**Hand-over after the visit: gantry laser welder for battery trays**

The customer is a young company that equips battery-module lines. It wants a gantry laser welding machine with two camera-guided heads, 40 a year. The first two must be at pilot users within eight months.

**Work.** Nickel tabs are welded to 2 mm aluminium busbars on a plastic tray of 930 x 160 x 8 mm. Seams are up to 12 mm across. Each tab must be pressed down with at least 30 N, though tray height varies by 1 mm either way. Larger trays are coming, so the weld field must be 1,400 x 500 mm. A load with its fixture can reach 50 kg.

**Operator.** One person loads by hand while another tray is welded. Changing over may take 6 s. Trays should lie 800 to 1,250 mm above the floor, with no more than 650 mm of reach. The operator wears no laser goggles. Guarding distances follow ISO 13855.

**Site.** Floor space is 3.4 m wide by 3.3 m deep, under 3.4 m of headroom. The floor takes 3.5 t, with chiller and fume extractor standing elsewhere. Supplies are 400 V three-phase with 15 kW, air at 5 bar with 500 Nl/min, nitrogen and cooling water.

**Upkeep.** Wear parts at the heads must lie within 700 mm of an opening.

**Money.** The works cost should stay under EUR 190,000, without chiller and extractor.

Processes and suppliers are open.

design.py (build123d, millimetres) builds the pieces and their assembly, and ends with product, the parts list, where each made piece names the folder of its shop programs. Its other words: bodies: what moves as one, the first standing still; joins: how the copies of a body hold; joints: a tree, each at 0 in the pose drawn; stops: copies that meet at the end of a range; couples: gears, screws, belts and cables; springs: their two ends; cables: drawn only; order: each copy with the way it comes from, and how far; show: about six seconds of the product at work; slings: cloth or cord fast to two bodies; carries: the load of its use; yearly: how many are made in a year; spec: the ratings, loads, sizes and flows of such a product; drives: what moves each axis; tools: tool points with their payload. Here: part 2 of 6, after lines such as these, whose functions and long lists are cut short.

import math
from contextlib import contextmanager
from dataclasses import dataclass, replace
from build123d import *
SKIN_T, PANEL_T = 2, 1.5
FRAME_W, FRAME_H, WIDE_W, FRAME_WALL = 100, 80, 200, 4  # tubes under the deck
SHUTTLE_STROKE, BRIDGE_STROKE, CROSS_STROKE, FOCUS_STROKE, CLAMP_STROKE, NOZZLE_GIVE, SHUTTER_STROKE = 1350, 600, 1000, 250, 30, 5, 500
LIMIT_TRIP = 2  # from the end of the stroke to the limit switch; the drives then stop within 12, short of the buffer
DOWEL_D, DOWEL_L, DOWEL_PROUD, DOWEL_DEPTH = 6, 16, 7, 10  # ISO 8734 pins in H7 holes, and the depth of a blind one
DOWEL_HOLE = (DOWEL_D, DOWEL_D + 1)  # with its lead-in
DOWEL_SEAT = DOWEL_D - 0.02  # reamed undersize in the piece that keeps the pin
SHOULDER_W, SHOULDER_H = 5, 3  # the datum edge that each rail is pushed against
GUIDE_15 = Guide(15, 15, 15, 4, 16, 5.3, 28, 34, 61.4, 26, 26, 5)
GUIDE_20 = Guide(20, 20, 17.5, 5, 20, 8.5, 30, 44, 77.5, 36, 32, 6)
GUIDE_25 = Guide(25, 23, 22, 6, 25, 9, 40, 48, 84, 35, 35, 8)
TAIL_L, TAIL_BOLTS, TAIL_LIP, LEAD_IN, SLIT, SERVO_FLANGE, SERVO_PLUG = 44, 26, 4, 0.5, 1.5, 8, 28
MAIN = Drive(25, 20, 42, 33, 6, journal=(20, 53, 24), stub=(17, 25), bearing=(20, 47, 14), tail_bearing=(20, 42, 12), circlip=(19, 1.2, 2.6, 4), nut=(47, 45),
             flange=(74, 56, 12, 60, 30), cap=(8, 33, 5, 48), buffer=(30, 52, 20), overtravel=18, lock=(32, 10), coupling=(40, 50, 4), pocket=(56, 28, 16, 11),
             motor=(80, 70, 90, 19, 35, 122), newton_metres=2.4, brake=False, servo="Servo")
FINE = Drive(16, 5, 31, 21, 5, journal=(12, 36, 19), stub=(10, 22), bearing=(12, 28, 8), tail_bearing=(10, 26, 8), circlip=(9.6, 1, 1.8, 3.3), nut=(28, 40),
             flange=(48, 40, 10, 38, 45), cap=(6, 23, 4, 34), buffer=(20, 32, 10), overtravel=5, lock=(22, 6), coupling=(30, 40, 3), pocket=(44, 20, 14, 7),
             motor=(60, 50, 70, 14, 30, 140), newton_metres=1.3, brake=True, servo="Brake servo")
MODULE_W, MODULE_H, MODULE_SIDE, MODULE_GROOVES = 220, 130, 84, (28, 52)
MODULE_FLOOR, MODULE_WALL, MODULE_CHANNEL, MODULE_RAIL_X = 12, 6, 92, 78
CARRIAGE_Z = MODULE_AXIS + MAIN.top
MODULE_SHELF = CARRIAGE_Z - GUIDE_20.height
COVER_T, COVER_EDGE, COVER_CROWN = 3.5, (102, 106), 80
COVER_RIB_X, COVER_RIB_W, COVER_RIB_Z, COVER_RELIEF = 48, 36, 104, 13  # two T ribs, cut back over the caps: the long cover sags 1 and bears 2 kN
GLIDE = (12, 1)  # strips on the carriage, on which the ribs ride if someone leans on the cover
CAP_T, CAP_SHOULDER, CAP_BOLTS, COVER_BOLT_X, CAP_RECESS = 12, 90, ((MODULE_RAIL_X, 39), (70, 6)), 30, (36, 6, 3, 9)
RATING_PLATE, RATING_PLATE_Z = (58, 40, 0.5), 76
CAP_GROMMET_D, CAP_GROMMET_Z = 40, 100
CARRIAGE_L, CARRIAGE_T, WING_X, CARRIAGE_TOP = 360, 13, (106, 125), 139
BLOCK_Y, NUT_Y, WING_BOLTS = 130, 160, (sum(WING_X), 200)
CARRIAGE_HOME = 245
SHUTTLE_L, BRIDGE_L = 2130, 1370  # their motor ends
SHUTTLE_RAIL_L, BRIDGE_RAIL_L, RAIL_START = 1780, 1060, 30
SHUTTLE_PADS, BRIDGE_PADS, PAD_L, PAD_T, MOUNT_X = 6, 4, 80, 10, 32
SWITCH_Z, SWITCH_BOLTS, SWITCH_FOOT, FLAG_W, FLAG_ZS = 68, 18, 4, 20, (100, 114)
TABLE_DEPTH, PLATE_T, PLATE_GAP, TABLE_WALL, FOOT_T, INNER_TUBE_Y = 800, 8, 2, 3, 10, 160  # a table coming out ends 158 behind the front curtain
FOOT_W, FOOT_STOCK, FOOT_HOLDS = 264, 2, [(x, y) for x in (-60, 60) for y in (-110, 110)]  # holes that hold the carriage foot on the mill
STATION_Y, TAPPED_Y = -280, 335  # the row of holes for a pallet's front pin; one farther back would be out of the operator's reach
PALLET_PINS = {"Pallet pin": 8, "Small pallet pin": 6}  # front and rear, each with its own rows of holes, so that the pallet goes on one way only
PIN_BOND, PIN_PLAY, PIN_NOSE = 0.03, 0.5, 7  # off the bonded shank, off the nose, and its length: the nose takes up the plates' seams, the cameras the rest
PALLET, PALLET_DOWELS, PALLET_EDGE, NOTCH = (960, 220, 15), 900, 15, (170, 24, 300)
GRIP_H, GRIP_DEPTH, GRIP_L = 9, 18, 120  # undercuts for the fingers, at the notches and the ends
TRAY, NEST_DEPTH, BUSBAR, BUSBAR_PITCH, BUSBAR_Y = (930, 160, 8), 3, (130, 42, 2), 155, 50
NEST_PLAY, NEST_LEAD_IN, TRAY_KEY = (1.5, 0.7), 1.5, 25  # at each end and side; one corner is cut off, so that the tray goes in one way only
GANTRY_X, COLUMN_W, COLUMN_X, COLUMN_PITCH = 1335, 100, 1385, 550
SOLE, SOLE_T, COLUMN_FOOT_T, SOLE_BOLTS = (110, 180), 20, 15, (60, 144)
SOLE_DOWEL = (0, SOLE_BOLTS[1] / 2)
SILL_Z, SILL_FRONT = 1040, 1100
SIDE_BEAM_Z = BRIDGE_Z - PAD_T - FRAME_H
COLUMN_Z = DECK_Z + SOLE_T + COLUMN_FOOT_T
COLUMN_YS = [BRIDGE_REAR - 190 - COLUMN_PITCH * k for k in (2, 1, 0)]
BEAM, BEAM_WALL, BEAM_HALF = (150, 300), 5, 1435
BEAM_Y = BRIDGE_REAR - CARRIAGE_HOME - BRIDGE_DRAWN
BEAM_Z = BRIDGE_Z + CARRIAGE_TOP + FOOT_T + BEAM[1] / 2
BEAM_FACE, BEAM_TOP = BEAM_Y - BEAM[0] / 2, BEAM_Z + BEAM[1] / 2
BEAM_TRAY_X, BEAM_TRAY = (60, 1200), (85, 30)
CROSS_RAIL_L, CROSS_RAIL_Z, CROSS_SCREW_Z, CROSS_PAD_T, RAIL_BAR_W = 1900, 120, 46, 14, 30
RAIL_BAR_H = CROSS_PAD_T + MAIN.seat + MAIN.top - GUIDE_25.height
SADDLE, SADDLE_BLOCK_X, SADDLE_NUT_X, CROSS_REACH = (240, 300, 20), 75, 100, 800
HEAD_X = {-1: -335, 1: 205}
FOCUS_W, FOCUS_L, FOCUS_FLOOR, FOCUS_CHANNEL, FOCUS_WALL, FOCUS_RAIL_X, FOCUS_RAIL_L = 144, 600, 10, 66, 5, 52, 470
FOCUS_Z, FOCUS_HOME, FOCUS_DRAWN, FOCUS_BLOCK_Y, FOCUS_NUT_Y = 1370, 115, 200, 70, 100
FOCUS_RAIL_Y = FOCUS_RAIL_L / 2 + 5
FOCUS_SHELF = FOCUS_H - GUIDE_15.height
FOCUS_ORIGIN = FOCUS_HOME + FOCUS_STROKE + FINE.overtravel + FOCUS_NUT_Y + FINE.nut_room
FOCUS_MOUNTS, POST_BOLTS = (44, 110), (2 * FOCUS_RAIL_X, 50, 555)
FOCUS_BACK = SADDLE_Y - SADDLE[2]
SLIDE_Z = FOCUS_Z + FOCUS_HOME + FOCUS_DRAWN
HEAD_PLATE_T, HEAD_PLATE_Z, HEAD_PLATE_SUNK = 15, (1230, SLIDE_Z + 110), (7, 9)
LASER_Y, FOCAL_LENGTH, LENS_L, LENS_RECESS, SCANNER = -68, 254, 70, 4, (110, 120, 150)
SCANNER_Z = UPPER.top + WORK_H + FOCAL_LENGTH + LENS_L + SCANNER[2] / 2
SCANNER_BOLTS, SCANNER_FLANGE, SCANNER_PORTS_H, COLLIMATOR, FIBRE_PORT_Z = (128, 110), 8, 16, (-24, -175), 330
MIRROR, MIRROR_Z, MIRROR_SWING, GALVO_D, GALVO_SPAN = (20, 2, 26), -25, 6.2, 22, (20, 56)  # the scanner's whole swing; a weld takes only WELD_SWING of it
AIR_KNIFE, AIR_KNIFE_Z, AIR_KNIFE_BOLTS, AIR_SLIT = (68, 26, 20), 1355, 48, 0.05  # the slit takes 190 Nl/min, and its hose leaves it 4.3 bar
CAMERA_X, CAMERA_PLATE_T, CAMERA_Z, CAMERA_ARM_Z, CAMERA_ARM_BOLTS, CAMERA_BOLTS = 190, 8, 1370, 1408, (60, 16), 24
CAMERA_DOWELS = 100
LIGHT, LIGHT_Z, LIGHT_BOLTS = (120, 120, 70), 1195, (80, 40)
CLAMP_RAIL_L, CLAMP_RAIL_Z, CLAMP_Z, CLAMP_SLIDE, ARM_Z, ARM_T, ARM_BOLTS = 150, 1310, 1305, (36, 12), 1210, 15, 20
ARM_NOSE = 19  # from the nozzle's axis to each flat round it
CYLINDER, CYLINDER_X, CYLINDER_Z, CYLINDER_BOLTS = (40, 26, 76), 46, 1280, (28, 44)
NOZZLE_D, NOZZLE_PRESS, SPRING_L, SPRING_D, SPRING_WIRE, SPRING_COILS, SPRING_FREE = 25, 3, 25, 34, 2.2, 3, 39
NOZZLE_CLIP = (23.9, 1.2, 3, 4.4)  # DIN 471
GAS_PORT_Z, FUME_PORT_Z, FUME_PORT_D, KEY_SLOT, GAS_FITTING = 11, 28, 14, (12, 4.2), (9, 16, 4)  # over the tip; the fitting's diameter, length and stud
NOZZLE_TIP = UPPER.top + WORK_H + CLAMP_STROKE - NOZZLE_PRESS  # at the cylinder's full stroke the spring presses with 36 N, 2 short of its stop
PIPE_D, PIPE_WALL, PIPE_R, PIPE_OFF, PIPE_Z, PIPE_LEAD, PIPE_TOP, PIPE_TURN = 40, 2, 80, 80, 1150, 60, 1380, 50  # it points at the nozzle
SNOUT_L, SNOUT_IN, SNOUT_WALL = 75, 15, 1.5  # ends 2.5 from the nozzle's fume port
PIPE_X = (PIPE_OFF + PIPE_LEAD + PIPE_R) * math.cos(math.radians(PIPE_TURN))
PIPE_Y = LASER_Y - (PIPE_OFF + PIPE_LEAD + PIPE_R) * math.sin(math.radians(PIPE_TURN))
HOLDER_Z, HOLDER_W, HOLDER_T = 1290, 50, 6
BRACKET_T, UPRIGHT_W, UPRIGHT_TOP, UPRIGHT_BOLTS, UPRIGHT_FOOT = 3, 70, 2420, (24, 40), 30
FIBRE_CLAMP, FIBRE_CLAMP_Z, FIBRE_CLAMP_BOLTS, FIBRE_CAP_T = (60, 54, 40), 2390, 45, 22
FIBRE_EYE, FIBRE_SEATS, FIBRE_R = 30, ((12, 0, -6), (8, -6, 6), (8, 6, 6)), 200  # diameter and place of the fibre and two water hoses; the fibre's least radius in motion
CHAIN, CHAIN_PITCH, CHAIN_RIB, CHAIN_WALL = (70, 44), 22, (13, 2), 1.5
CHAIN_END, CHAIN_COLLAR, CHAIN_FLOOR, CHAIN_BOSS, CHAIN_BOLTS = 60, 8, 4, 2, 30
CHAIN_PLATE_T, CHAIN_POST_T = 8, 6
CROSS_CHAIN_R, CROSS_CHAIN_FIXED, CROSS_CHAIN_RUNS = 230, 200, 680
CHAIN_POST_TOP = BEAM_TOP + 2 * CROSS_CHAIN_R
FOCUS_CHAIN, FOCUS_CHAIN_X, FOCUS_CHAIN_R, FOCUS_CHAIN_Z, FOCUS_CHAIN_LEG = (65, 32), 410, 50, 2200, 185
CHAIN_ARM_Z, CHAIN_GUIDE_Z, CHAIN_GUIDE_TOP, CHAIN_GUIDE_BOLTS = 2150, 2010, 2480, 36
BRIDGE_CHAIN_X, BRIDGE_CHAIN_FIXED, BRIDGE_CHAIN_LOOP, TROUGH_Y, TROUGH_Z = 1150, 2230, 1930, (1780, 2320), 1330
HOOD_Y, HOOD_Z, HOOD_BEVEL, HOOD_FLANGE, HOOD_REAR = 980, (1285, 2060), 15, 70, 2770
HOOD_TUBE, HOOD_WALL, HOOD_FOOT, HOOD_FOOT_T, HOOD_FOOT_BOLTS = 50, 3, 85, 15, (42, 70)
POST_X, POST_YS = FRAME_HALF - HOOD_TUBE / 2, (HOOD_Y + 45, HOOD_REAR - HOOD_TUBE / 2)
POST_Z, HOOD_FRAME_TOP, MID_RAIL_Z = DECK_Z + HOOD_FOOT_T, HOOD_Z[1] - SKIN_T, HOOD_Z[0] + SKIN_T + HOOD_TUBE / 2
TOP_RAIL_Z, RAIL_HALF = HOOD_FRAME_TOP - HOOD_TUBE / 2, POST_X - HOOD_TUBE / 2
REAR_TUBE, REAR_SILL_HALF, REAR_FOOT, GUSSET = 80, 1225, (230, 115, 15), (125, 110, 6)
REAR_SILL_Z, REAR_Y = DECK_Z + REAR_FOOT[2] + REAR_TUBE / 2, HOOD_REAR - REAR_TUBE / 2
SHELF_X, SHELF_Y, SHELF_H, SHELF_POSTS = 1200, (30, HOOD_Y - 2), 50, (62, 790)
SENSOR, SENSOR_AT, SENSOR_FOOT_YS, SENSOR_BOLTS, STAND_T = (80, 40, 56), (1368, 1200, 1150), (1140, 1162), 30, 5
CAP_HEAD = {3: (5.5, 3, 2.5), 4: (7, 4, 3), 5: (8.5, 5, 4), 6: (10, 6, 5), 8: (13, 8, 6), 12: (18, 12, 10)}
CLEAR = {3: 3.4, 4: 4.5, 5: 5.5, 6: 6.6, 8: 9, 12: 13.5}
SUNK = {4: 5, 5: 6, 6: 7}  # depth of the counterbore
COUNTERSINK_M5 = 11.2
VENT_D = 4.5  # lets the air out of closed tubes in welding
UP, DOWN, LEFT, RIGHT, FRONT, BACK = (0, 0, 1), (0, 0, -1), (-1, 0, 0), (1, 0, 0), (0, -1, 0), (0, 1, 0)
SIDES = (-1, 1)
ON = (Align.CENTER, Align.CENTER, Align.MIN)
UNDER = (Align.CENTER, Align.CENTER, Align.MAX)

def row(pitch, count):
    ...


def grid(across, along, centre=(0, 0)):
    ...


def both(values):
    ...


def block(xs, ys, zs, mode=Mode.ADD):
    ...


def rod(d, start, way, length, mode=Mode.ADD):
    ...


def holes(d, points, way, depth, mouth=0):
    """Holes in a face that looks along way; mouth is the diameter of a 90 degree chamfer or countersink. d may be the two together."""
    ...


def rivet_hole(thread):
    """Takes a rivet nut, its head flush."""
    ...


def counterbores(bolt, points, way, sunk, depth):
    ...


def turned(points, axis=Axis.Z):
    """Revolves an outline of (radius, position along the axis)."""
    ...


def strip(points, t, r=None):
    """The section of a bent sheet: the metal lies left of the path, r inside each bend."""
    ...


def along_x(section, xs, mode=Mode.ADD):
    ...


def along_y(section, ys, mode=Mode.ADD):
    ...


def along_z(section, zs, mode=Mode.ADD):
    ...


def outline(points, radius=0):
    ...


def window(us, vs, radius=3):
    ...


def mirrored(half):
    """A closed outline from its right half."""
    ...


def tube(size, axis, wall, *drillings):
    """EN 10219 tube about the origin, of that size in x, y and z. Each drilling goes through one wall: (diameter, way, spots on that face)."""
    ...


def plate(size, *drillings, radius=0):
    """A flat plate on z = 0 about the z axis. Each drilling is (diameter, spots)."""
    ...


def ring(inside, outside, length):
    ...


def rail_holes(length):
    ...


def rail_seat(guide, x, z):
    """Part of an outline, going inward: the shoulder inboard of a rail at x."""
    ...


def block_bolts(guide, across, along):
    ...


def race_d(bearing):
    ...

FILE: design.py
def make_outer_ring(bearing):
    return ring(race_d(bearing) + 0.5, bearing[1], bearing[2])


def make_circlip(groove, t, width, lug):
    """DIN 471, as it sits in its groove."""
    r = groove / 2
    with BuildPart() as clip:
        with BuildSketch():
            with Locations((0, 0.2 * width)):
                Circle(r + 0.8 * width)
            with Locations((0, -0.6 * r)):
                Rectangle(2.9 * lug, r + lug, align=(Align.CENTER, Align.MAX))
            Circle(r + lug, mode=Mode.INTERSECT)
            Circle(r, mode=Mode.SUBTRACT)
            Rectangle(0.9 * lug, r + 2 * lug, align=(Align.CENTER, Align.MAX), mode=Mode.SUBTRACT)
            with Locations([(x, -math.sqrt((r + lug / 2) ** 2 - x ** 2)) for x in both([0.95 * lug])]):
                Circle(lug / 4, mode=Mode.SUBTRACT)  # for the pliers
        extrude(amount=t)
    return clip.part


def make_bearing_nut(drive):
    """Its collar bears on the inner rings at y = 0."""
    (d, length, _), (outside, collar) = drive.journal, drive.lock
    end = length - drive.bearings_l - 2
    with BuildPart() as nut:
        turned([(d / 2, 0), (race_d(drive.bearing) / 2 - 0.3, 0), (race_d(drive.bearing) / 2 - 0.3, collar), (outside / 2, collar), (outside / 2, end), (d / 2, end)], Axis.Y)
        for side in SIDES:
            block((-2, 2), (collar, end), (side * (outside / 2 - 2), side * outside), Mode.SUBTRACT)
    return nut.part


def make_coupling(drive):
    """About its middle; each hub is clamped by its own screw."""
    r, half, stub, shaft = drive.coupling[0] / 2, drive.coupling[1] / 2, drive.stub[0] / 2, drive.motor[3] / 2
    bolt = drive.coupling[2]
    with BuildPart() as coupling:
        turned([(stub, -half), (r, -half), (r, -4), (r - 3, -4), (r - 3, 4), (r, 4), (r, half), (shaft, half), (shaft, 0), (stub, 0)], Axis.Y)
        for side in SIDES:
            block((0, r), (side * 4, side * half), (-SLIT / 2, SLIT / 2), Mode.SUBTRACT)
        holes(CAP_HEAD[bolt][0] + 0.5, drive.clamp_screws, DOWN, r)
        holes(CLEAR[bolt], drive.clamp_screws, UP, bolt + 1)
        holes(bolt, drive.clamp_screws, UP, 2 * r)
    return coupling.part


def make_servo(drive):
    """Its flange seats on y = 0."""
    side, pilot, _, shaft, _, length = drive.motor
    half, cut = side / 2, side / 5
    with BuildPart() as servo:
        along_y(window((-half, half), (-half, half), 4), (0, SERVO_FLANGE))
        along_y(outline(mirrored([(half - cut, -half), (half - cut, cut - half), (half, cut - half), (half, half - cut), (half - cut, half - cut), (half - cut, half)])), (SERVO_FLANGE, length - 25))
        rod(side - 14, (0, length - 25, 0), BACK, 25)  # encoder
        rod(pilot, (0, 0, 0), FRONT, 3)
        for x in drive.plug_xs:
            block((x - 6, x + 6), (length - 2 * SERVO_PLUG, length - SERVO_PLUG), (half, half + 14))  # keyed plugs for power, encoder and brake
        holes(CLEAR[drive.bolt], [(x, 0, z) for x, z in drive.motor_bolts], FRONT, SERVO_FLANGE)
        rod(shaft + 0.2, (0, -3, 0), BACK, 18, Mode.SUBTRACT)
        rod(side / 2 + 0.6, (0, 14.9, 0), BACK, length - 54.8, Mode.SUBTRACT)
    return servo.part


def make_servo_rotor(drive):
    side, _, _, shaft, shaft_l, length = drive.motor
    with BuildPart() as rotor:
        turned([(0, -shaft_l), (shaft / 2, -shaft_l), (shaft / 2, 15), (side / 4, 15), (side / 4, length - 40), (0, length - 40)], Axis.Y)
    return rotor.part


def drive_seats(drive, origin, stroke):
    """Where the drive block and the tail block are screwed down."""
    return [(x, origin + y) for x, y in drive.foot_bolts] + [(x, origin + tail_y(drive, stroke) + y) for x, y in drive.tail_bolts]


def drive_dowels(drive, origin, stroke):
    """Their pins, reamed in one set-up with the rails' shoulders. The nut block has none: the screw centres it."""
    return [(x, origin + y) for x, y in drive.foot_dowels] + [(x, origin + tail_y(drive, stroke) + y) for x, y in drive.tail_dowels]


def tail_y(drive, stroke):
    return TAIL_LIP + 1 - drive.thread_l(stroke)


# ---------------------------------------------------------------- linear modules

def module_origin(stroke):
    return CARRIAGE_HOME + stroke + MAIN.overtravel + NUT_Y + MAIN.nut_room


def pad_ys(length, count):
    return [length / 2 + y for y in row((length - PAD_L) / (count - 1), count)]


def switch_ys(stroke):
    """The flag's edge breaks each beam just past the end of the stroke."""
    beyond = FLAG_W / 2 + LIMIT_TRIP
    return CARRIAGE_HOME - beyond, CARRIAGE_HOME + stroke + beyond


def module_section():
    half, channel, (boss_x, boss_z) = MODULE_W / 2, MODULE_CHANNEL / 2, CAP_BOLTS[0]
    inside, roof = half - MODULE_WALL, MODULE_SHELF - MODULE_FLOOR
    with BuildSketch(mode=Mode.PRIVATE) as section:
        add(outline(mirrored([(half, 0), (half, MODULE_SIDE), (inside, MODULE_SIDE), (inside, MODULE_SHELF), *rail_seat(GUIDE_20, MODULE_RAIL_X, MODULE_SHELF), (channel, MODULE_SHELF), (channel, MODULE_FLOOR)])))
        chamber = [(channel + MODULE_WALL, MODULE_FLOOR), (inside, MODULE_FLOOR), (inside, roof), (boss_x + 7, roof), (boss_x + 7, boss_z - 6), (boss_x - 7, boss_z - 6), (boss_x - 7, roof), (channel + MODULE_WALL, roof)]
        for side in SIDES:
            add(outline([(side * x, z) for x, z in chamber], 2), mode=Mode.SUBTRACT)
            with Locations([(side * half, z) for z in MODULE_GROOVES]):
                Rectangle(3, 4, mode=Mode.SUBTRACT)
    return section.sketch


def module_dowels(length, stroke):
    """For the screw's blocks, and into the first and the last pad."""
    return drive_dowels(MAIN, module_origin(stroke), stroke), [(0, y) for y in pad_ys(length, 2)]


def make_module_body(length, stroke, rail_l, pads):
    with BuildPart() as body:
        along_y(module_section(), (CAP_T, length - CAP_T))
        holes(GUIDE_20.bolt, [(x, RAIL_START + rail_l / 2 + y, MODULE_SHELF) for x in both([MODULE_RAIL_X]) for y in rail_holes(rail_l)], UP, 15)
        holes(MAIN.bolt, [(x, y, MODULE_FLOOR) for x, y in drive_seats(MAIN, module_origin(stroke), stroke)], UP, MODULE_FLOOR)
        holes(CLEAR[8], [(x, y, MODULE_FLOOR) for x in both([MOUNT_X]) for y in pad_ys(length, pads)], UP, MODULE_FLOOR)
        for d, spots in zip((DOWEL_SEAT, DOWEL_D), module_dowels(length, stroke)):
            holes(d, [(x, y, MODULE_FLOOR) for x, y in spots], UP, MODULE_FLOOR)
        holes(3, [(MODULE_W / 2, y + v, SWITCH_Z) for y in switch_ys(stroke) for v in row(SWITCH_BOLTS, 2)], RIGHT, MODULE_WALL)
        for y, way in ((CAP_T, FRONT), (length - CAP_T, BACK)):
            holes(4, [(side * x, y, z) for side in SIDES for x, z in CAP_BOLTS], way, 13)
    return body.part


def cover_section():
    (x, z), web, foot = COVER_EDGE, COVER_T / 2, COVER_RIB_W / 2
    rib = mirrored([(foot, COVER_RIB_Z), (foot, COVER_RIB_Z + COVER_T), (web, COVER_RIB_Z + COVER_T), (web, MODULE_H - web)])
    with BuildSketch(mode=Mode.PRIVATE) as section:
        add(strip([(x, z), (COVER_CROWN, MODULE_H), (-COVER_CROWN, MODULE_H), (-x, z)], COVER_T, 4))
        for middle in both([COVER_RIB_X]):
            add(outline([(middle + u, v) for u, v in rib]))
    return section.sketch


def make_module_cover(length):
    with BuildPart() as cover:
        along_y(cover_section(), (0, length))
        for ys in ((0, COVER_RELIEF), (length - COVER_RELIEF, length)):
            block(both([COVER_RIB_X + COVER_RIB_W / 2]), ys, (COVER_RIB_Z, MODULE_H - COVER_T), Mode.SUBTRACT)
        holes(CLEAR[4], [(x, y, MODULE_H) for x in both([COVER_BOLT_X]) for y in (CAP_T / 2, length - CAP_T / 2)], UP, COVER_T)
    return cover.part


def cap_recess():
    w, h, _, z = CAP_RECESS
    return window((-w / 2, w / 2), (z - h / 2, z + h / 2), 2.5)


def end_cap(grommet):
    """Its outer face on y = 0."""
    top = MODULE_H - COVER_T
    with BuildPart() as cap:
        along_y(outline(mirrored([(MODULE_W / 2, 0), (MODULE_W / 2, CAP_SHOULDER), (COVER_CROWN - 4, top)])), (0, CAP_T))
        counterbores(4, [(side * x, 0, z) for side in SIDES for x, z in CAP_BOLTS], FRONT, SUNK[4], CAP_T)
        holes(4, [(x, CAP_T / 2, top) for x in both([COVER_BOLT_X])], UP, 12)
        if grommet:
            holes(CAP_GROMMET_D, [(0, 0, CAP_GROMMET_Z)], FRONT, CAP_T)
        else:
            along_y(cap_recess(), (0, CAP_RECESS[2]), Mode.SUBTRACT)
    return cap.part


def make_front_cap():
    return end_cap(False)


def make_motor_cap():
    return end_cap(True)


def make_rating_plate():
    return plate(RATING_PLATE, radius=2)


def make_grommet(hole, wall):
    """Its flange on z = 0; its lip snaps out behind the wall."""
    with BuildPart() as grommet:
        turned([(hole / 2 - 2.5, -wall - 2), (hole / 2 - 0.5, -wall - 2), (hole / 2 + 0.8, -wall), (hole / 2, -wall), (hole / 2, 0), (hole / 2 + 3, 0), (hole / 2 + 3, 2), (hole / 2 - 2.5, 2)])
    return grommet.part


def carriage_section():
    floor = CARRIAGE_Z + CARRIAGE_T
    return outline(mirrored([(WING_X[1], CARRIAGE_Z), (WING_X[1], CARRIAGE_TOP), (WING_X[0], CARRIAGE_TOP), (WING_X[0], floor)]))


def make_carriage():
    floor = CARRIAGE_Z + CARRIAGE_T
    with BuildPart() as carriage:
        along_y(carriage_section(), (-CARRIAGE_L / 2, CARRIAGE_L / 2))
        counterbores(GUIDE_20.bolt, [(x, y, floor) for x, y in block_bolts(GUIDE_20, 2 * MODULE_RAIL_X, 2 * BLOCK_Y)], UP, SUNK[5], CARRIAGE_T)
        counterbores(MAIN.bolt, [(x, NUT_Y + y, floor) for x, y in MAIN.carriage_bolts], UP, SUNK[6], CARRIAGE_T)
        holes(8, [(x, y, CARRIAGE_TOP) for x, y in grid(*WING_BOLTS)], UP, 21)
        holes(4, [(WING_X[1], 0, z) for z in FLAG_ZS], RIGHT, 11)
    return carriage.part


def make_glide_strip():
    return plate((GLIDE[0], CARRIAGE_L, GLIDE[1]))


def make_limit_flag():
    with BuildPart() as flag:
        along_x(window((-FLAG_W / 2, FLAG_W / 2), (SWITCH_Z - 2, FLAG_ZS[1] + 8), 2), (0, PANEL_T))
        holes(CLEAR[4], [(0, 0, z) for z in FLAG_ZS], LEFT, PANEL_T)
    return flag.part


def make_limit_switch():
    """On the module's side at x = 0; the flag passes through its slot."""
    slot = WING_X[1] - MODULE_W / 2 + PANEL_T / 2
    with BuildPart() as switch:
        block((0, SWITCH_FOOT), (-13, 13), (-8, 8))
        block((SWITCH_FOOT, slot + 8), (-4, 4), (-8, 8))
        block((slot - 2.5, slot + 2.5), (-4, 4), (-4, 8), Mode.SUBTRACT)
        holes(CLEAR[3], [(SWITCH_FOOT, y, 0) for y in row(SWITCH_BOLTS, 2)], RIGHT, SWITCH_FOOT)
    return switch.part


# ---------------------------------------------------------------- tables

def make_carriage_foot():
    """Its two seats for the carriage's wings look up, and are faced after welding."""
    with BuildPart() as foot:
        add(plate((FOOT_W, CARRIAGE_L, FOOT_T + FOOT_STOCK), (CLEAR[8], grid(*WING_BOLTS) + FOOT_HOLDS), radius=5))
        for x in row(WING_BOLTS[0], 2):
            block((x - 20, x + 20), (-CARRIAGE_L, CARRIAGE_L), (FOOT_T, FOOT_T + FOOT_STOCK), Mode.SUBTRACT)
    return foot.part


def make_outer_tube(table):
    return tube((2 * (table.half - TABLE_WALL), table.tube, table.tube), "x", TABLE_WALL, (rivet_hole(5), UP, [x + u for x in table.plate_xs for u in table.edge_screws]), (VENT_D, DOWN, [table.tube]))


def make_inner_tube(table):
    return tube((2 * (table.half - TABLE_WALL), table.tube, table.inner_h), "x", TABLE_WALL, (rivet_hole(5), UP, table.plate_xs), (VENT_D, DOWN, [table.tube]))


def make_rib(table):
    return tube((table.tube, table.outer_y - INNER_TUBE_Y - table.tube, table.tube), "y", TABLE_WALL, (VENT_D, DOWN, [0]))


def make_edge_strip(table):
    return plate((table.tube, TABLE_DEPTH, TABLE_WALL))


def plate_screws(table):
    return [(x, y) for x in table.edge_screws for y in both([table.outer_y])] + [(0, y) for y in both([INNER_TUBE_Y])]


def make_table_plate(table):
    xs = row(table.hole_pitch, table.hole_count)
    with BuildPart() as top:
        Box(table.plate_w - PLATE_GAP, TABLE_DEPTH, PLATE_T, align=UNDER)
        holes(CLEAR[5], [(x, y, 0) for x, y in plate_screws(table)], UP, PLATE_T, COUNTERSINK_M5)
        for d, (_, v) in zip(PALLET_PINS.values(), pallet_dowels()):
            holes(d, [(x, STATION_Y + v - pallet_dowels()[0][1], 0) for x in xs], UP, PLATE_T)  # reamed H7 for the pallets' pins
        holes(5, [(x, y, 0) for x in xs for y in both([TAPPED_Y])], UP, PLATE_T)
    return top.part


def tray_outline(play, radius):
    x, y = (size / 2 + extra for size, extra in zip(TRAY, play))
    return outline([(-x, -y), (x - TRAY_KEY, -y), (x, TRAY_KEY - y), (x, y), (-x, y)], radius)


def pallet_nest():
    return tray_outline(NEST_PLAY, 9)


def pallet_grips():
    end, notch = PALLET[0] / 2, NOTCH[1] - PALLET[1] / 2
    return ([window(sorted((side * (end - GRIP_DEPTH), side * (end + 10))), row(GRIP_L, 2), 9) for side in SIDES]
            + [window([x + u for u in row(NOTCH[0], 2)], (notch - 20, notch + GRIP_DEPTH), 9) for x in both([NOTCH[2]])])


def pallet_dowels():
    return [(side * PALLET_DOWELS / 2, side * (PALLET[1] / 2 - PALLET_EDGE)) for side in SIDES]


def make_pallet():
    length, width, t = PALLET
    with BuildPart() as pallet:
        with BuildSketch():
            RectangleRounded(length, width, 5)
            with Locations([(x, -width / 2) for x in both([NOTCH[2]])]):
                RectangleRounded(NOTCH[0], 2 * NOTCH[1], 9, mode=Mode.SUBTRACT)  # for the hands
        extrude(amount=t)
        along_z(pallet_nest(), (t - NEST_DEPTH, t), Mode.SUBTRACT)
        chamfer(pallet.faces().sort_by(Axis.Z)[-1].inner_wires()[0].edges(), NEST_LEAD_IN)
        for grip in pallet_grips():
            along_z(grip, (0, GRIP_H), Mode.SUBTRACT)
        for d, (x, y) in zip(PALLET_PINS.values(), pallet_dowels()):
            holes(d, [(x, y, t)], UP, t, 2 * d)
    return pallet.part


def make_pallet_pin(d):
    """Its shank above z = 0, its nose below."""
    shank, nose, length = d - PIN_BOND, d - PIN_PLAY, PIN_NOSE
    with BuildPart() as pin:
        turned([(0, -length), (nose / 2 - 1, -length), (nose / 2, 2.5 - length), (nose / 2, 0), (shank / 2, 0), (shank / 2, 11), (shank / 2 - 0.3, 12), (0, 12)])
    return pin.part


def busbar_spots():
    return [(x, BUSBAR_Y) for x in row(BUSBAR_PITCH, 6)] + [(x, -BUSBAR_Y) for x in row(BUSBAR_PITCH, 5)]


def make_cell_tray():
    with BuildPart() as tray:
        along_z(tray_outline((0, 0), 10), (0, TRAY[2]))
    return tray.part


def make_busbar():
    with BuildPart() as bar:
        along_z(window((-BUSBAR[0] / 2, BUSBAR[0] / 2), (-BUSBAR[1] / 2, BUSBAR[1] / 2), 6), (0, BUSBAR[2]))
        holes(7, [(x, 0, BUSBAR[2]) for x in row(BUSBAR[0] / 2, 2)], UP, BUSBAR[2])
    return bar.part


def make_flexible_circuit():
    return plate((TRAY[0] - 40, 2 * BUSBAR_Y - BUSBAR[1] - 16, 0.5), radius=4)


# ---------------------------------------------------------------- gantry

def make_column_foot():
    return plate((*SOLE, COLUMN_FOOT_T), (CLEAR[12], grid(*SOLE_BOLTS)), (DOWEL_D, [SOLE_DOWEL]), radius=5)


def make_column():
    return tube((COLUMN_W, COLUMN_W, SIDE_BEAM_Z - COLUMN_Z), "z", BEAM_WALL, (VENT_D, BACK, [200]))


def make_sill():
    return tube((COLUMN_W, COLUMN_PITCH - COLUMN_W, COLUMN_W), "y", FRAME_WALL, (VENT_D, DOWN, [0]))


SILL_NOSE_L = COLUMN_YS[0] - COLUMN_W / 2 - SILL_FRONT


def make_sill_nose():
    return tube((COLUMN_W, SILL_NOSE_L, COLUMN_W), "y", BEAM_WALL, (5, UP, [y - SILL_FRONT - SILL_NOSE_L / 2 for y in SENSOR_FOOT_YS]))


def make_side_beam():
    return tube((WIDE_W, BRIDGE_L, FRAME_H), "y", FRAME_WALL, (20, UP, [(x, y - BRIDGE_L / 2, 0) for x in both([MOUNT_X]) for y in pad_ys(BRIDGE_L, BRIDGE_PADS)]))


def make_chain_trough():
    """Welded to the side beam's inner face at x = 0; its floor's top is z = 0."""
    width = GANTRY_X - WIDE_W / 2 - BRIDGE_CHAIN_X + CHAIN[0] / 2 + 10
    with BuildPart() as trough:
        along_y(strip([(-width, 25), (-width, -BRACKET_T), (0, -BRACKET_T), (0, 55)], BRACKET_T), (-(TROUGH_Y[1] - TROUGH_Y[0]) / 2, (TROUGH_Y[1] - TROUGH_Y[0]) / 2))
        anchor = BRIDGE_CHAIN_FIXED + CHAIN_END / 2 - sum(TROUGH_Y) / 2
        holes(rivet_hole(5), [(BRIDGE_CHAIN_X - GANTRY_X + WIDE_W / 2, side * anchor + v, 0) for side in SIDES for v in row(CHAIN_BOLTS, 2)], UP, BRACKET_T)
    return trough.part


def make_beam():
    anchors = [(side * (CROSS_CHAIN_FIXED - CHAIN_END / 2) + u, 0, 0) for side in SIDES for u in row(CHAIN_BOLTS, 2)]
    anchors += [(side * BRIDGE_CHAIN_X, v, 0) for side in SIDES for v in row(CHAIN_BOLTS, 2)]
    return tube((2 * BEAM_HALF, *BEAM), "x", BEAM_WALL, (5, UP, anchors))


def make_beam_tray():
    """Along y, its underside on z = 0."""
    (w, lip), length = BEAM_TRAY, BEAM_TRAY_X[1] - BEAM_TRAY_X[0]
    with BuildPart() as tray:
        along_y(strip([(-w / 2, lip), (-w / 2, 0), (w / 2, 0), (w / 2, lip)], PANEL_T), (-length / 2, length / 2))
    return tray.part


def make_beam_end():
    return plate((BEAM[1], BEAM[0], TABLE_WALL), (VENT_D, [(0, 0)]), radius=2 * BEAM_WALL)


def make_rail_bar():
    """Its shoulder lies under the rail."""
    edge, ys = GUIDE_25.rail_w / 2, row(CROSS_RAIL_L, 2)
    with BuildPart() as bar:
        block((edge + SHOULDER_W - RAIL_BAR_W, edge), ys, (0, RAIL_BAR_H))
        block((edge, edge + SHOULDER_W), ys, (0, RAIL_BAR_H + SHOULDER_H))
        holes(GUIDE_25.bolt, [(0, y, RAIL_BAR_H) for y in rail_holes(CROSS_RAIL_L)], UP, 17)
    return bar.part


DRIVE_PAD_BOLTS, DRIVE_PAD_DOWELS = ([(x, y - MAIN.motor_y / 2) for x, y in spots] for spots in (MAIN.foot_bolts, MAIN.foot_dowels))
TAIL_PAD_BOLTS, TAIL_PAD_DOWELS = ([(x, y + TAIL_L / 2) for x, y in spots] for spots in (MAIN.tail_bolts, MAIN.tail_dowels))


def make_drive_pad():
    return plate((MAIN.width, MAIN.motor_y, CROSS_PAD_T), (MAIN.bolt, DRIVE_PAD_BOLTS), (DOWEL_SEAT, DRIVE_PAD_DOWELS))


def make_tail_pad():
    return plate((MAIN.width, TAIL_L + 10, CROSS_PAD_T), (MAIN.bolt, TAIL_PAD_BOLTS), (DOWEL_SEAT, TAIL_PAD_DOWELS))


def focus_mounts():
    return [(x, y) for x in row(FOCUS_MOUNTS[0], 2) for y in row(FOCUS_MOUNTS[1], 3)]


def saddle_dowels():
    return [(0, y) for y in both([FOCUS_MOUNTS[1]])]


def saddle_nut_bolts():
    return [(-SADDLE_NUT_X - y, CROSS_SCREW_Z + x) for x, y in MAIN.carriage_bolts]


def make_saddle():
    """The left one, seen from the front, its back on z = 0; the right one is the same upside down."""
    w, h, t = SADDLE
    with BuildPart() as saddle:
        with BuildSketch():
            RectangleRounded(w, h, 5)
        extrude(amount=t)
        counterbores(GUIDE_25.bolt, [(x, y, t) for x, y in block_bolts(GUIDE_25, 2 * SADDLE_BLOCK_X, 2 * CROSS_RAIL_Z) + saddle_nut_bolts()], UP, SUNK[6], t)
        holes(6, [(x, y, t) for x, y in focus_mounts()], UP, t)
        holes(DOWEL_SEAT, [(x, y, t) for x, y in saddle_dowels()], UP, t)
        holes(6, [(w / 2, -CROSS_RAIL_Z / 2, t / 2)], RIGHT, 16)
    return saddle.part


def make_saddle_buffer():
    with BuildPart() as buffer:
        turned([(0, -12), (3, -12), (3, 0), (9, 0), (9, 3), (7, 20), (0, 20)])
    return buffer.part


def focus_section():
    half, channel = FOCUS_W / 2, FOCUS_CHANNEL / 2
    with BuildSketch(mode=Mode.PRIVATE) as section:
        add(outline(mirrored([(half, 0), (half, FOCUS_SHELF), *rail_seat(GUIDE_15, FOCUS_RAIL_X, FOCUS_SHELF), (channel, FOCUS_SHELF), (channel, FOCUS_FLOOR)])))
        for side in SIDES:
            add(window(sorted((side * (channel + FOCUS_WALL), side * (half - FOCUS_WALL))), (FOCUS_FLOOR, FOCUS_SHELF - FOCUS_FLOOR), 2), mode=Mode.SUBTRACT)
    return section.sketch


def focus_dowels():
    """For the screw's blocks, and into the saddle."""
    return drive_dowels(FINE, FOCUS_ORIGIN, FOCUS_STROKE), [(x, BEAM_Z - FOCUS_Z + y) for x, y in saddle_dowels()]


def make_focus_body():
    with BuildPart() as body:
        along_y(focus_section(), (0, FOCUS_L))
        holes(GUIDE_15.bolt, [(x, FOCUS_RAIL_Y + y, FOCUS_SHELF) for x in both([FOCUS_RAIL_X]) for y in rail_holes(FOCUS_RAIL_L)], UP, FOCUS_FLOOR + 1)
        holes(FINE.bolt, [(x, y, FOCUS_FLOOR) for x, y in drive_seats(FINE, FOCUS_ORIGIN, FOCUS_STROKE)], UP, FOCUS_FLOOR)
        holes(CLEAR[6], [(x, BEAM_Z - FOCUS_Z + y, FOCUS_FLOOR) for x, y in focus_mounts()], UP, FOCUS_FLOOR)
        for d, spots in zip((DOWEL_SEAT, DOWEL_D), focus_dowels()):
            holes(d, [(x, y, FOCUS_FLOOR) for x, y in spots], UP, FOCUS_FLOOR)
        holes(5, [(x, y, 0) for x, y in grid(*POST_BOLTS[:2], (0, POST_BOLTS[2]))], DOWN, FOCUS_FLOOR + 1)
    return body.part


# ---------------------------------------------------------------- heads

def head_unit_bolts():
    """For the clamp cylinder, the height sensor and the air knife."""
    diagonals = [(side * CYLINDER_X + u, CYLINDER_Z + v) for side in SIDES for u, v in zip(row(CYLINDER_BOLTS[0], 2), row(side * CYLINDER_BOLTS[1], 2))]
    return diagonals + [(x, AIR_KNIFE_Z) for x in row(AIR_KNIFE_BOLTS, 2)]


def head_plate_bolts():
    """To the guide blocks, and to the nut block."""
    return [(x, SLIDE_Z + z) for x, z in block_bolts(GUIDE_15, 2 * FOCUS_RAIL_X, 2 * FOCUS_BLOCK_Y)], [(x, SLIDE_Z + FOCUS_NUT_Y + z) for x, z in FINE.carriage_bolts]


def head_dowels():
    """For the scanner, and for the camera plate."""
    return [(x, SCANNER_Z) for x in row(SCANNER_BOLTS[0], 2)], [(x, CAMERA_ARM_Z) for x in row(CAMERA_DOWELS, 2)]

def make_head_plate():
    on = lambda spots: [(x, 0, z - SLIDE_Z) for x, z in spots]
    with BuildPart() as head_plate:
        along_y(window((-FOCUS_W / 2, FOCUS_W / 2), [z - SLIDE_Z for z in HEAD_PLATE_Z], 4), (0, HEAD_PLATE_T))
        counterbores(GUIDE_15.bolt, on(head_plate_bolts()[0]), FRONT, HEAD_PLATE_SUNK[0], HEAD_PLATE_T)
        counterbores(FINE.bolt, on(head_plate_bolts()[1]), FRONT, HEAD_PLATE_SUNK[1], HEAD_PLATE_T)
        holes(5, on(grid(*SCANNER_BOLTS, (0, SCANNER_Z)) + grid(*CAMERA_ARM_BOLTS, (0, CAMERA_ARM_Z)) + grid(*UPRIGHT_BOLTS, (0, SLIDE_Z + UPRIGHT_FOOT))), FRONT, HEAD_PLATE_T)
        holes(4, on([(0, CLAMP_RAIL_Z + z) for z in rail_holes(CLAMP_RAIL_L)] + head_unit_bolts()), FRONT, HEAD_PLATE_T)
        holes(DOWEL_SEAT, on(sum(head_dowels(), [])), FRONT, HEAD_PLATE_T)
    return head_plate.part


def make_scanner():
    """The beam comes down the collimator from its QBH socket, back to the two mirrors, and down through the field lens."""
    (w, depth, h), (x, y) = SCANNER, COLLIMATOR
    front, room = -SCANNER_FLANGE - depth, GALVO_SPAN[0]
    with BuildPart() as scanner:
        along_z(window((-w / 2, w / 2), (front, -SCANNER_FLANGE), 6), (-h / 2, h / 2))
        block((-FOCUS_W / 2, FOCUS_W / 2), (-SCANNER_FLANGE, 0), (-h / 2, h / 2))
        block((x - 25, x + 25), (y - 30, front), (MIRROR_Z - 30, MIRROR_Z + 30))  # turning mirror
        along_z(window((x - 24, x + 24), (y - 24, y + 24), 5), (MIRROR_Z + 30, 170))
        rod(44, (x, y, 170), UP, 70)
        rod(30, (x, y, 240), UP, FIBRE_PORT_Z - 240)
        block((-25, 25), (LASER_Y - 12, LASER_Y + 12), (h / 2, h / 2 + SCANNER_PORTS_H))  # plug and water ports
        block((x - room, room), (LASER_Y - room, LASER_Y + room), (MIRROR_Z - room, MIRROR_Z + room), Mode.SUBTRACT)
        rod(16, (x, y, MIRROR_Z - 10), UP, 240 - MIRROR_Z, Mode.SUBTRACT)
        rod(14, (x, y, MIRROR_Z), BACK, LASER_Y - y, Mode.SUBTRACT)
        holes(36, [(0, LASER_Y, -h / 2)], DOWN, h / 2 + MIRROR_Z)
        for seat in galvo_seats().values():
            rod(GALVO_D, seat.position, seat.z_axis.direction, GALVO_SPAN[1], Mode.SUBTRACT)
        holes(CLEAR[5], [(u, -SCANNER_FLANGE, z) for u, z in grid(*SCANNER_BOLTS)], FRONT, SCANNER_FLANGE)
        holes(DOWEL_HOLE, [(u, 0, 0) for u, _ in head_dowels()[0]], BACK, SCANNER_FLANGE)
    return scanner.part


def galvo_seats():
    """The middle of each mirror, with z toward its motor."""
    return {"first": Location((COLLIMATOR[0], LASER_Y, MIRROR_Z), (0, 0, 45)), "second": Plane((0, LASER_Y, MIRROR_Z), x_dir=(-1, 0, 1), z_dir=BACK).location}


def make_galvo_motor():
    near, far = GALVO_SPAN
    with BuildPart() as motor:
        turned([(3.05, near), (GALVO_D / 2, near), (GALVO_D / 2, far), (0, far), (0, far - 6), (3.05, far - 6)])
    return motor.part


def make_galvo_mirror():
    with BuildPart() as rotor:
        Box(*MIRROR)
        rod(6, (0, 0, MIRROR[2] / 2 - 2), UP, GALVO_SPAN[1] - MIRROR[2] / 2 - 4.1)
    return rotor.part


def make_cover_glass():
    with BuildPart() as glass:
        Cylinder(39, 2, align=UNDER)
    return glass.part


def make_air_knife():
    """Astride the clamp's rail; blows across under the field lens."""
    w, depth, h = AIR_KNIFE
    with BuildPart() as knife:
        block((-w / 2, w / 2), (-depth, 0), (-h / 2, h / 2))
        block((-9, 9), (-GUIDE_15.rail_h - 1, 0), (-h / 2, h / 2), Mode.SUBTRACT)
        block((4 - w / 2, w / 2 - 4), (-depth, 4 - depth), (6, 6 + AIR_SLIT), Mode.SUBTRACT)
        holes(CLEAR[4], [(x, -depth, 0) for x in row(AIR_KNIFE_BOLTS, 2)], FRONT, depth)
    return knife.part


def make_field_lens():
    with BuildPart() as lens:
        turned([(0, 0), (36, 0), (36, -8), (48, -34), (48, -LENS_L), (40, -LENS_L), (40, LENS_RECESS - LENS_L), (0, LENS_RECESS - LENS_L)])
    return lens.part


def camera_bolts():
    return [(CAMERA_X, CAMERA_Z + z) for z in row(CAMERA_BOLTS, 2)] + grid(*LIGHT_BOLTS, (CAMERA_X, LIGHT_Z))


def holder_bolts():
    return [(PIPE_X, HOLDER_Z + z) for z in (22, 46)]


def make_camera_plate():
    """As on the right head; turned over on the left."""
    inner, outer, arm, foot = PIPE_X - HOLDER_W / 2, CAMERA_X + LIGHT[0] / 2, CAMERA_ARM_Z - 20, LIGHT_Z - LIGHT[2] / 2
    root = -CAMERA_DOWELS / 2 - 12
    with BuildPart() as arm_plate:
        along_y(outline([(root, arm), (inner, arm), (inner, foot + 90), (outer - LIGHT[0], foot + 70), (outer - LIGHT[0], foot), (outer, foot), (outer, foot + 70), (CAMERA_X + 25, foot + 110),
                         (CAMERA_X + 25, arm + 40), (root, arm + 40)], 5), (-CAMERA_PLATE_T / 2, CAMERA_PLATE_T / 2))
        for d, spots in ((CLEAR[5], grid(*CAMERA_ARM_BOLTS, (0, CAMERA_ARM_Z))), (CLEAR[4], camera_bolts()), (5, holder_bolts()), (DOWEL_D, head_dowels()[1])):
            holes(d, [(x, -CAMERA_PLATE_T / 2, z) for x, z in spots], FRONT, CAMERA_PLATE_T)
    return arm_plate.part


def make_camera():
    """On its foot at y = 0, looking down through the light."""
    axis = LASER_Y + CAMERA_PLATE_T
    with BuildPart() as camera:
        block((-15, 15), (axis - 15, axis + 15), (-22, 22))
        block((-10, 10), (axis + 15, 0), (-20, 20))
        rod(34, (0, axis, -22), DOWN, 55)  # C-mount lens
        holes(4, [(0, 0, z) for z in row(CAMERA_BOLTS, 2)], BACK, 10)
    return camera.part


def make_light():
    w, depth, h = LIGHT
    with BuildPart() as light:
        along_z(window((-w / 2, w / 2), (-depth, 0), 4), (-h / 2, h / 2))
        holes(50, [(0, -depth / 2, h / 2)], UP, h)
        holes(100, [(0, -depth / 2, -h / 2)], DOWN, 4)
        holes(4, [(x, 0, z) for x, z in grid(*LIGHT_BOLTS)], BACK, 10)
    return light.part


def make_light_diffuser():
    return ring(50, 100, 5)


def make_fume_pipe():
    """From its mouth at the origin along +x, then up."""
    with BuildPart() as pipe:
        with BuildLine(Plane.XZ) as path:
            FilletPolyline((0, 0), (PIPE_LEAD + PIPE_R, 0), (PIPE_LEAD + PIPE_R, PIPE_TOP - PIPE_Z), radius=PIPE_R)
        with BuildSketch(Plane.YZ):
            Circle(PIPE_D / 2)
            Circle(PIPE_D / 2 - PIPE_WALL, mode=Mode.SUBTRACT)
        sweep(path=path.line)
    return pipe.part


def make_fume_snout():
    d = PIPE_D - 2 * PIPE_WALL
    return ring(d - 2 * SNOUT_WALL, d, SNOUT_L)


def make_pipe_holder():
    """On the camera plate at y = 0; the pipe stands in its eye."""
    eye = PIPE_Y + CAMERA_PLATE_T
    with BuildPart() as holder:
        along_x(strip([(eye - 32, 0), (0, 0), (0, 58)], HOLDER_T), (-HOLDER_W / 2, HOLDER_W / 2))
        holes(PIPE_D + 0.4, [(0, eye, 0)], DOWN, HOLDER_T)
        holes(CLEAR[5], [(0, 0, z - HOLDER_Z) for _, z in holder_bolts()], BACK, HOLDER_T)
    return holder.part


def make_clamp_slide():
    """Its back on the guide block, at y = 0 and z = 0."""
    w, t = CLAMP_SLIDE
    foot = ARM_Z + ARM_T - CLAMP_Z
    with BuildPart() as slide:
        block((-w / 2, w / 2), (-t, 0), (foot, 22))
        holes(CLEAR[4], [(x, -t, z) for x, z in grid(GUIDE_15.hole_across, GUIDE_15.hole_along)], FRONT, t)
        holes(5, [(x, -t / 2, foot) for x in row(ARM_BOLTS, 2)], DOWN, 15)
    return slide.part


ARM_BOLT_Y, ROD_Y = -GUIDE_15.height - CLAMP_SLIDE[1] / 2, -CYLINDER[1] / 2
KEY_WAY = Vector(LEFT).rotate(Axis.Z, PIPE_TURN)
KEY_SEAT = Vector(0, LASER_Y) + KEY_WAY * ARM_NOSE


def make_clamp_arm():
    """With the cylinder at +x; turned over on the other head."""
    r = ARM_NOSE
    nose = [(r * math.tan(math.radians(45 - PIPE_TURN / 2)), LASER_Y - r), (r, LASER_Y - r * math.tan(math.radians(PIPE_TURN / 2)))]
    with BuildPart() as arm:
        along_z(outline([*[(-x, y) for x, y in reversed(nose)], *nose, (r, -45), (CYLINDER_X + 12, ROD_Y - 10), (CYLINDER_X + 12, -3), (-r, -3)], 7), (-ARM_T / 2, ARM_T / 2))
        holes(NOZZLE_D, [(0, LASER_Y, ARM_T / 2)], UP, ARM_T, NOZZLE_D + 2 * LEAD_IN)
        holes(4, [KEY_SEAT], KEY_WAY, r)  # for the screw that keeps the nozzle from turning
        holes(CLEAR[5], [(x, ARM_BOLT_Y, ARM_T / 2) for x in row(ARM_BOLTS, 2)], UP, ARM_T)
        holes(CLEAR[6], [(CYLINDER_X, ROD_Y, ARM_T / 2)], UP, ARM_T)
    return arm.part


NOZZLE_UNDER = ARM_Z - NOZZLE_TIP  # the arm's underside over the tip
NOZZLE_GROOVE = NOZZLE_UNDER + ARM_T
NOZZLE_L, NOZZLE_SEAT, NOZZLE_BORES, NOZZLE_THROAT = NOZZLE_GROOVE + 5, NOZZLE_UNDER - SPRING_L, (20, 16), 18
NOZZLE_SHANK, NOZZLE_BODY, NOZZLE_COLLAR, NOZZLE_CONE, NOZZLE_END = NOZZLE_D - 0.06, 28.5, 35, 6, 20
KEY_SLOT_Z = NOZZLE_UNDER + (ARM_T - NOZZLE_GIVE) / 2


def make_nozzle():
    """Presses the tab on the busbar; the laser passes through it. Nitrogen floods its mouth from -x, and the fume is drawn off higher up at +x."""
    r, body, collar, stop, groove = NOZZLE_SHANK / 2, NOZZLE_BODY / 2, NOZZLE_COLLAR / 2, NOZZLE_UNDER - NOZZLE_GIVE, NOZZLE_CLIP[0] / 2
    wide, narrow = (d / 2 for d in NOZZLE_BORES)
    with BuildPart() as nozzle:
        turned([(narrow, 0), (NOZZLE_END / 2, 0), (collar, NOZZLE_CONE), (collar, NOZZLE_SEAT), (body, NOZZLE_SEAT), (body, stop), (r, stop), (r, NOZZLE_GROOVE), (groove, NOZZLE_GROOVE),
                (groove, NOZZLE_GROOVE + 1.3), (r, NOZZLE_GROOVE + 1.3), (r, NOZZLE_L - LEAD_IN), (r - LEAD_IN, NOZZLE_L),
                (wide, NOZZLE_L), (wide, NOZZLE_THROAT), (narrow, NOZZLE_THROAT - (wide - narrow) / math.tan(math.radians(59)))])
        holes(5, [(-collar, 0, GAS_PORT_Z)], LEFT, collar)
        holes(FUME_PORT_D, [(collar, 0, FUME_PORT_Z)], RIGHT, collar)
        with BuildSketch(Plane.YZ):
            with Locations((0, KEY_SLOT_Z)):
                SlotOverall(*KEY_SLOT, rotation=90)
        extrude(amount=collar, mode=Mode.SUBTRACT)
    return nozzle.part


def make_fitting(size):
    """A round valve or hose fitting on an M5 stud, which points down."""
    d, length, stud = size
    with BuildPart() as fitting:
        turned([(1.25, -stud), (2.5, -stud), (2.5, 0), (d / 2, 0), (d / 2, length), (1.25, length)])
        for side in SIDES:
            block((-d, d), (side * (d / 2 - 1), side * d), (0, 5), Mode.SUBTRACT)  # for the spanner
    return fitting.part


def make_nozzle_spring():
    with BuildPart() as spring:
        Cylinder(SPRING_D / 2, SPRING_L, align=ON)
        Cylinder(SPRING_D / 2 - SPRING_WIRE, SPRING_L, align=ON, mode=Mode.SUBTRACT)
    return spring.part


def make_clamp_cylinder():
    w, depth, h = CYLINDER
    with BuildPart() as body:
        along_z(window((-w / 2, w / 2), (-depth, 0), 2), (-h / 2, h / 2))
        rod(20, (0, ROD_Y, 10 - h / 2), UP, CLAMP_STROKE + 12, Mode.SUBTRACT)
        holes(10.1, [(0, ROD_Y, -h / 2)], DOWN, 10)
        holes(CLEAR[4], [(x, -depth, z) for x, z in grid(*CYLINDER_BOLTS)], FRONT, depth)
    return body.part


def make_clamp_rod():
    end, piston = ARM_Z + ARM_T - CYLINDER_Z, 10 - CYLINDER[2] / 2 + CLAMP_STROKE
    with BuildPart() as piston_rod:
        turned([(0, end), (5, end), (5, piston), (9.95, piston), (9.95, piston + 12), (0, piston + 12)])
        holes(6, [(0, 0, end)], DOWN, 13)
    return piston_rod.part


def make_height_sensor():
    w, depth, h = CYLINDER
    with BuildPart() as sensor:
        along_y(outline([(-w / 2, -h / 2), (w / 2 - 8, -h / 2), (w / 2, 6 - h / 2), (w / 2, h / 2 - 8), (-w / 2, h / 2 - 8)], 2), (-depth, 0))
        holes(CLEAR[4], [(x, -depth, z) for x, z in grid(*CYLINDER_BOLTS)], FRONT, depth)
    return sensor.part


def make_fibre_upright():
    """A channel on the front of the chain arm."""
    w = UPRIGHT_W / 2
    with BuildPart() as upright:
        along_z(strip([(w, -25), (w, 0), (-w, 0), (-w, -25)], BRACKET_T), (0, UPRIGHT_TOP - SLIDE_Z))
        holes(CLEAR[5], [(x, 0, z) for x, z in grid(*UPRIGHT_BOLTS, (0, UPRIGHT_FOOT)) + grid(*UPRIGHT_BOLTS, (0, CHAIN_ARM_Z - SLIDE_Z))], BACK, BRACKET_T)
        holes(CLEAR[5], [(x, 0, FIBRE_CLAMP_Z - SLIDE_Z) for x in row(UPRIGHT_BOLTS[0], 2)], BACK, BRACKET_T)
    return upright.part


def clamp_half(length):
    """Half of the eye lies in its face at y = 0."""
    w, _, h = FIBRE_CLAMP
    with BuildPart() as half:
        along_z(window((-w / 2, w / 2), (0, length), 2), (-h / 2, h / 2))
        holes(FIBRE_EYE, [(0, 0, h / 2)], UP, h)
    return half.part


def make_fibre_clamp():
    """Split at its eye, so that the fibre is laid in with its plug on."""
    with BuildPart() as clamp:
        add(clamp_half(FIBRE_CLAMP[1]))
        holes(5, [(x, 0, 0) for x in row(FIBRE_CLAMP_BOLTS, 2)], FRONT, 18)
        holes(5, [(x, FIBRE_CLAMP[1], 0) for x in row(UPRIGHT_BOLTS[0], 2)], BACK, 18)
    return clamp.part


def make_fibre_cap():
    with BuildPart() as cap:
        add(clamp_half(FIBRE_CAP_T))
        holes(CLEAR[5], [(x, 0, 0) for x in row(FIBRE_CLAMP_BOLTS, 2)], FRONT, FIBRE_CAP_T)
    return cap.part


def make_fibre_bush():
    """A millimetre larger than the eye, which squeezes it on the fibre and the hoses."""
    h = FIBRE_CLAMP[2]
    with BuildPart() as bush:
        Cylinder((FIBRE_EYE + 1) / 2, h)
        for d, x, y in FIBRE_SEATS:
            holes(d, [(x, y, h / 2)], UP, h)
    return bush.part


def focus_chain_bolts(x):
    return [(x, FOCUS_CHAIN_Z - CHAIN_END / 2 + z) for z in row(CHAIN_BOLTS, 2)]


def make_chain_arm():
    """Between head plate and upright, as on the right head; carries the moving end of the focus chain."""
    w, tip, t = UPRIGHT_W / 2, FOCUS_CHAIN_X + 18, CHAIN_PLATE_T
    with BuildPart() as arm:
        along_y(outline([(-w, SLIDE_Z), (w, SLIDE_Z), (w, CHAIN_ARM_Z - 35), (tip, CHAIN_ARM_Z - 15), (tip, FOCUS_CHAIN_Z), (-w, FOCUS_CHAIN_Z)], 5), (-t / 2, t / 2))
        holes(5, [(x, -t / 2, z) for x, z in grid(*UPRIGHT_BOLTS, (0, CHAIN_ARM_Z))], FRONT, t)
        holes(CLEAR[5], [(x, -t / 2, z) for x, z in focus_chain_bolts(FOCUS_CHAIN_X) + grid(*UPRIGHT_BOLTS, (0, SLIDE_Z + UPRIGHT_FOOT))], FRONT, t)
    return arm.part


def make_chain_guide():
    """In front of the chain post, as on the right head; carries the fixed end of the focus chain and backs its loop."""
    leg, t = FOCUS_CHAIN_X + 2 * FOCUS_CHAIN_R, CHAIN_PLATE_T
    with BuildPart() as guide:
        along_y(outline([(-FOCUS_W / 2, CHAIN_GUIDE_Z - 32), (leg + 50, CHAIN_GUIDE_Z - 32), (leg + 50, CHAIN_GUIDE_TOP), (leg - 30, CHAIN_GUIDE_TOP - 30), (leg - 30, CHAIN_GUIDE_Z + 70),
                         (-FOCUS_W / 2, CHAIN_GUIDE_Z + 70)], 8), (-t / 2, t / 2))
        holes(5, [(x, -t / 2, z) for x, z in grid(POST_BOLTS[0], CHAIN_GUIDE_BOLTS, (0, CHAIN_GUIDE_Z))], FRONT, t)
        holes(CLEAR[5], [(x, -t / 2, z) for x, z in focus_chain_bolts(leg)], FRONT, t)
    return guide.part


def make_chain_post():
    """On the back of the focus body at y = 0; its top carries the moving end of the cross chain."""
    foot, reach, w = FOCUS_Z + POST_BOLTS[2] - POST_BOLTS[1] / 2 - 12, BEAM_Y - FOCUS_BACK, FOCUS_W / 2
    with BuildPart() as post:
        along_x(strip([(reach + CHAIN[0] / 2, CHAIN_POST_TOP), (0, CHAIN_POST_TOP), (0, foot)], CHAIN_POST_T, 1.5 * CHAIN_POST_T), (-w, w))
        along_y(outline(mirrored([(w, foot), (w, CHAIN_GUIDE_Z + 60), (UPRIGHT_W / 2, CHAIN_POST_TOP - 60), (UPRIGHT_W / 2, CHAIN_POST_TOP)])), (0, 2 * reach), Mode.INTERSECT)
        holes(CLEAR[5], [(x, 0, z) for x, z in grid(*POST_BOLTS[:2], (0, FOCUS_Z + POST_BOLTS[2])) + grid(POST_BOLTS[0], CHAIN_GUIDE_BOLTS, (0, CHAIN_GUIDE_Z))], FRONT, CHAIN_POST_T)
        holes(5, [(x, reach, CHAIN_POST_TOP) for x in row(CHAIN_BOLTS, 2)], UP, CHAIN_POST_T)
    return post.part


def chain_band(radius, runs, inner, outer):
    """Between two distances from the chain's centre line: the runs lie along +x at y = -radius and radius, the loop at -x."""
    with BuildSketch(mode=Mode.PRIVATE) as band:
        Circle(radius + outer)
        Circle(radius + inner, mode=Mode.SUBTRACT)
        Rectangle(3 * radius, 4 * radius, align=(Align.MIN, Align.CENTER), mode=Mode.SUBTRACT)
        for side, run in zip(SIDES, runs):
            add(window((0, run), sorted((side * (radius + inner), side * (radius + outer))), 0))
    return band.sketch


def cable_chain(size, radius, runs):
    """A closed, ribbed polyamide carrier about z = 0; each run ends in the collar of a bracket."""
    (rib_l, rib_h), w, h = CHAIN_RIB, size[0] / 2, size[1] / 2
    count = round(math.pi * radius / CHAIN_PITCH)
    ribs = [Rot(Z=180 * k / count) * Pos(0, radius) for k in range(count + 1)]
    ribs += [Pos(x, side * radius) for side, run in zip(SIDES, runs) for x in range(CHAIN_PITCH, int(run - rib_l / 2 - 1), CHAIN_PITCH)]
    with BuildPart() as chain:
        for inset, mode in ((0, Mode.ADD), (CHAIN_WALL, Mode.SUBTRACT)):
            core = rib_h + inset
            along_z(chain_band(radius, [run + CHAIN_COLLAR + inset for run in runs], core - h, h - core), (core - w, w - core), mode)
            with Locations(ribs):
                Box(rib_l - 2 * inset, 2 * (h - inset), 2 * (w - inset), mode=mode)
    return chain.part


def chain_bracket(size):
    """The carrier comes in from -x; an open channel follows the collar."""
    w, h, rib_h = size[0] / 2, size[1] / 2, CHAIN_RIB[1]
    with BuildPart() as bracket:
        block((0, CHAIN_END), (-h, h), (-w, w))
        block((0, CHAIN_COLLAR), (rib_h - h, h - rib_h), (rib_h - w, w - rib_h), Mode.SUBTRACT)
        block((CHAIN_COLLAR, CHAIN_END), (CHAIN_FLOOR - h, h), (CHAIN_FLOOR - w, w - CHAIN_FLOOR), Mode.SUBTRACT)
    return bracket.part


def make_chain_bracket():
    """Screwed down through its floor."""
    with BuildPart() as bracket:
        add(chain_bracket(CHAIN))
        holes(CLEAR[5], [(CHAIN_END / 2 + u, -CHAIN[1] / 2, 0) for u in row(CHAIN_BOLTS, 2)], FRONT, CHAIN_FLOOR)
    return bracket.part


def cross_chain_runs(side):
    """The straight lengths as drawn: the lower run to the beam, the upper one to the saddle."""
    moving, fixed = side * HEAD_X[side] + CHAIN_END / 2, CROSS_CHAIN_FIXED
    loop = (moving + fixed + CROSS_CHAIN_RUNS) / 2
    return loop - fixed, loop - moving


def make_cross_chain(side):
    return cable_chain(CHAIN, CROSS_CHAIN_R, cross_chain_runs(side))


BRIDGE_CHAIN_R = (BEAM_TOP - TROUGH_Z) / 2
BRIDGE_CHAIN_RUNS = (BRIDGE_CHAIN_FIXED - BRIDGE_CHAIN_LOOP, BEAM_Y - CHAIN_END / 2 - BRIDGE_CHAIN_LOOP)


def make_bridge_chain():
    return cable_chain(CHAIN, BRIDGE_CHAIN_R, BRIDGE_CHAIN_RUNS)


def make_focus_chain():
    return cable_chain(FOCUS_CHAIN, FOCUS_CHAIN_R, (FOCUS_CHAIN_LEG, FOCUS_CHAIN_LEG))


def make_focus_chain_bracket():
    """Screwed on through brass inserts in a boss on one side."""
    w, h = FOCUS_CHAIN[0] / 2, FOCUS_CHAIN[1] / 2
    with BuildPart() as bracket:
        add(chain_bracket(FOCUS_CHAIN))
        block((0, CHAIN_END), (-h, h), (w, w + CHAIN_BOSS))
        holes(5, [(CHAIN_END / 2 + u, 0, w + CHAIN_BOSS) for u in row(CHAIN_BOLTS, 2)], UP, CHAIN_BOSS + CHAIN_FLOOR)
    return bracket.part


# ---------------------------------------------------------------- hood

POST_MIDDLE, SIDE_RAIL_Y = (POST_Z + HOOD_FRAME_TOP) / 2, sum(POST_YS) / 2
SIDE_RAIL_SCREWS = row(560, 3)
SHELF_RAIL_Z = HOOD_Z[0] + SHELF_H - SKIN_T - HOOD_TUBE / 2
SHELF_POST_MIDDLE = (POST_Z + SHELF_RAIL_Z - HOOD_TUBE / 2) / 2
REAR_POST_MIDDLE = (REAR_SILL_Z + REAR_TUBE / 2 + TOP_RAIL_Z - HOOD_TUBE / 2) / 2
STUD_Z = (MID_RAIL_Z + TOP_RAIL_Z) / 2
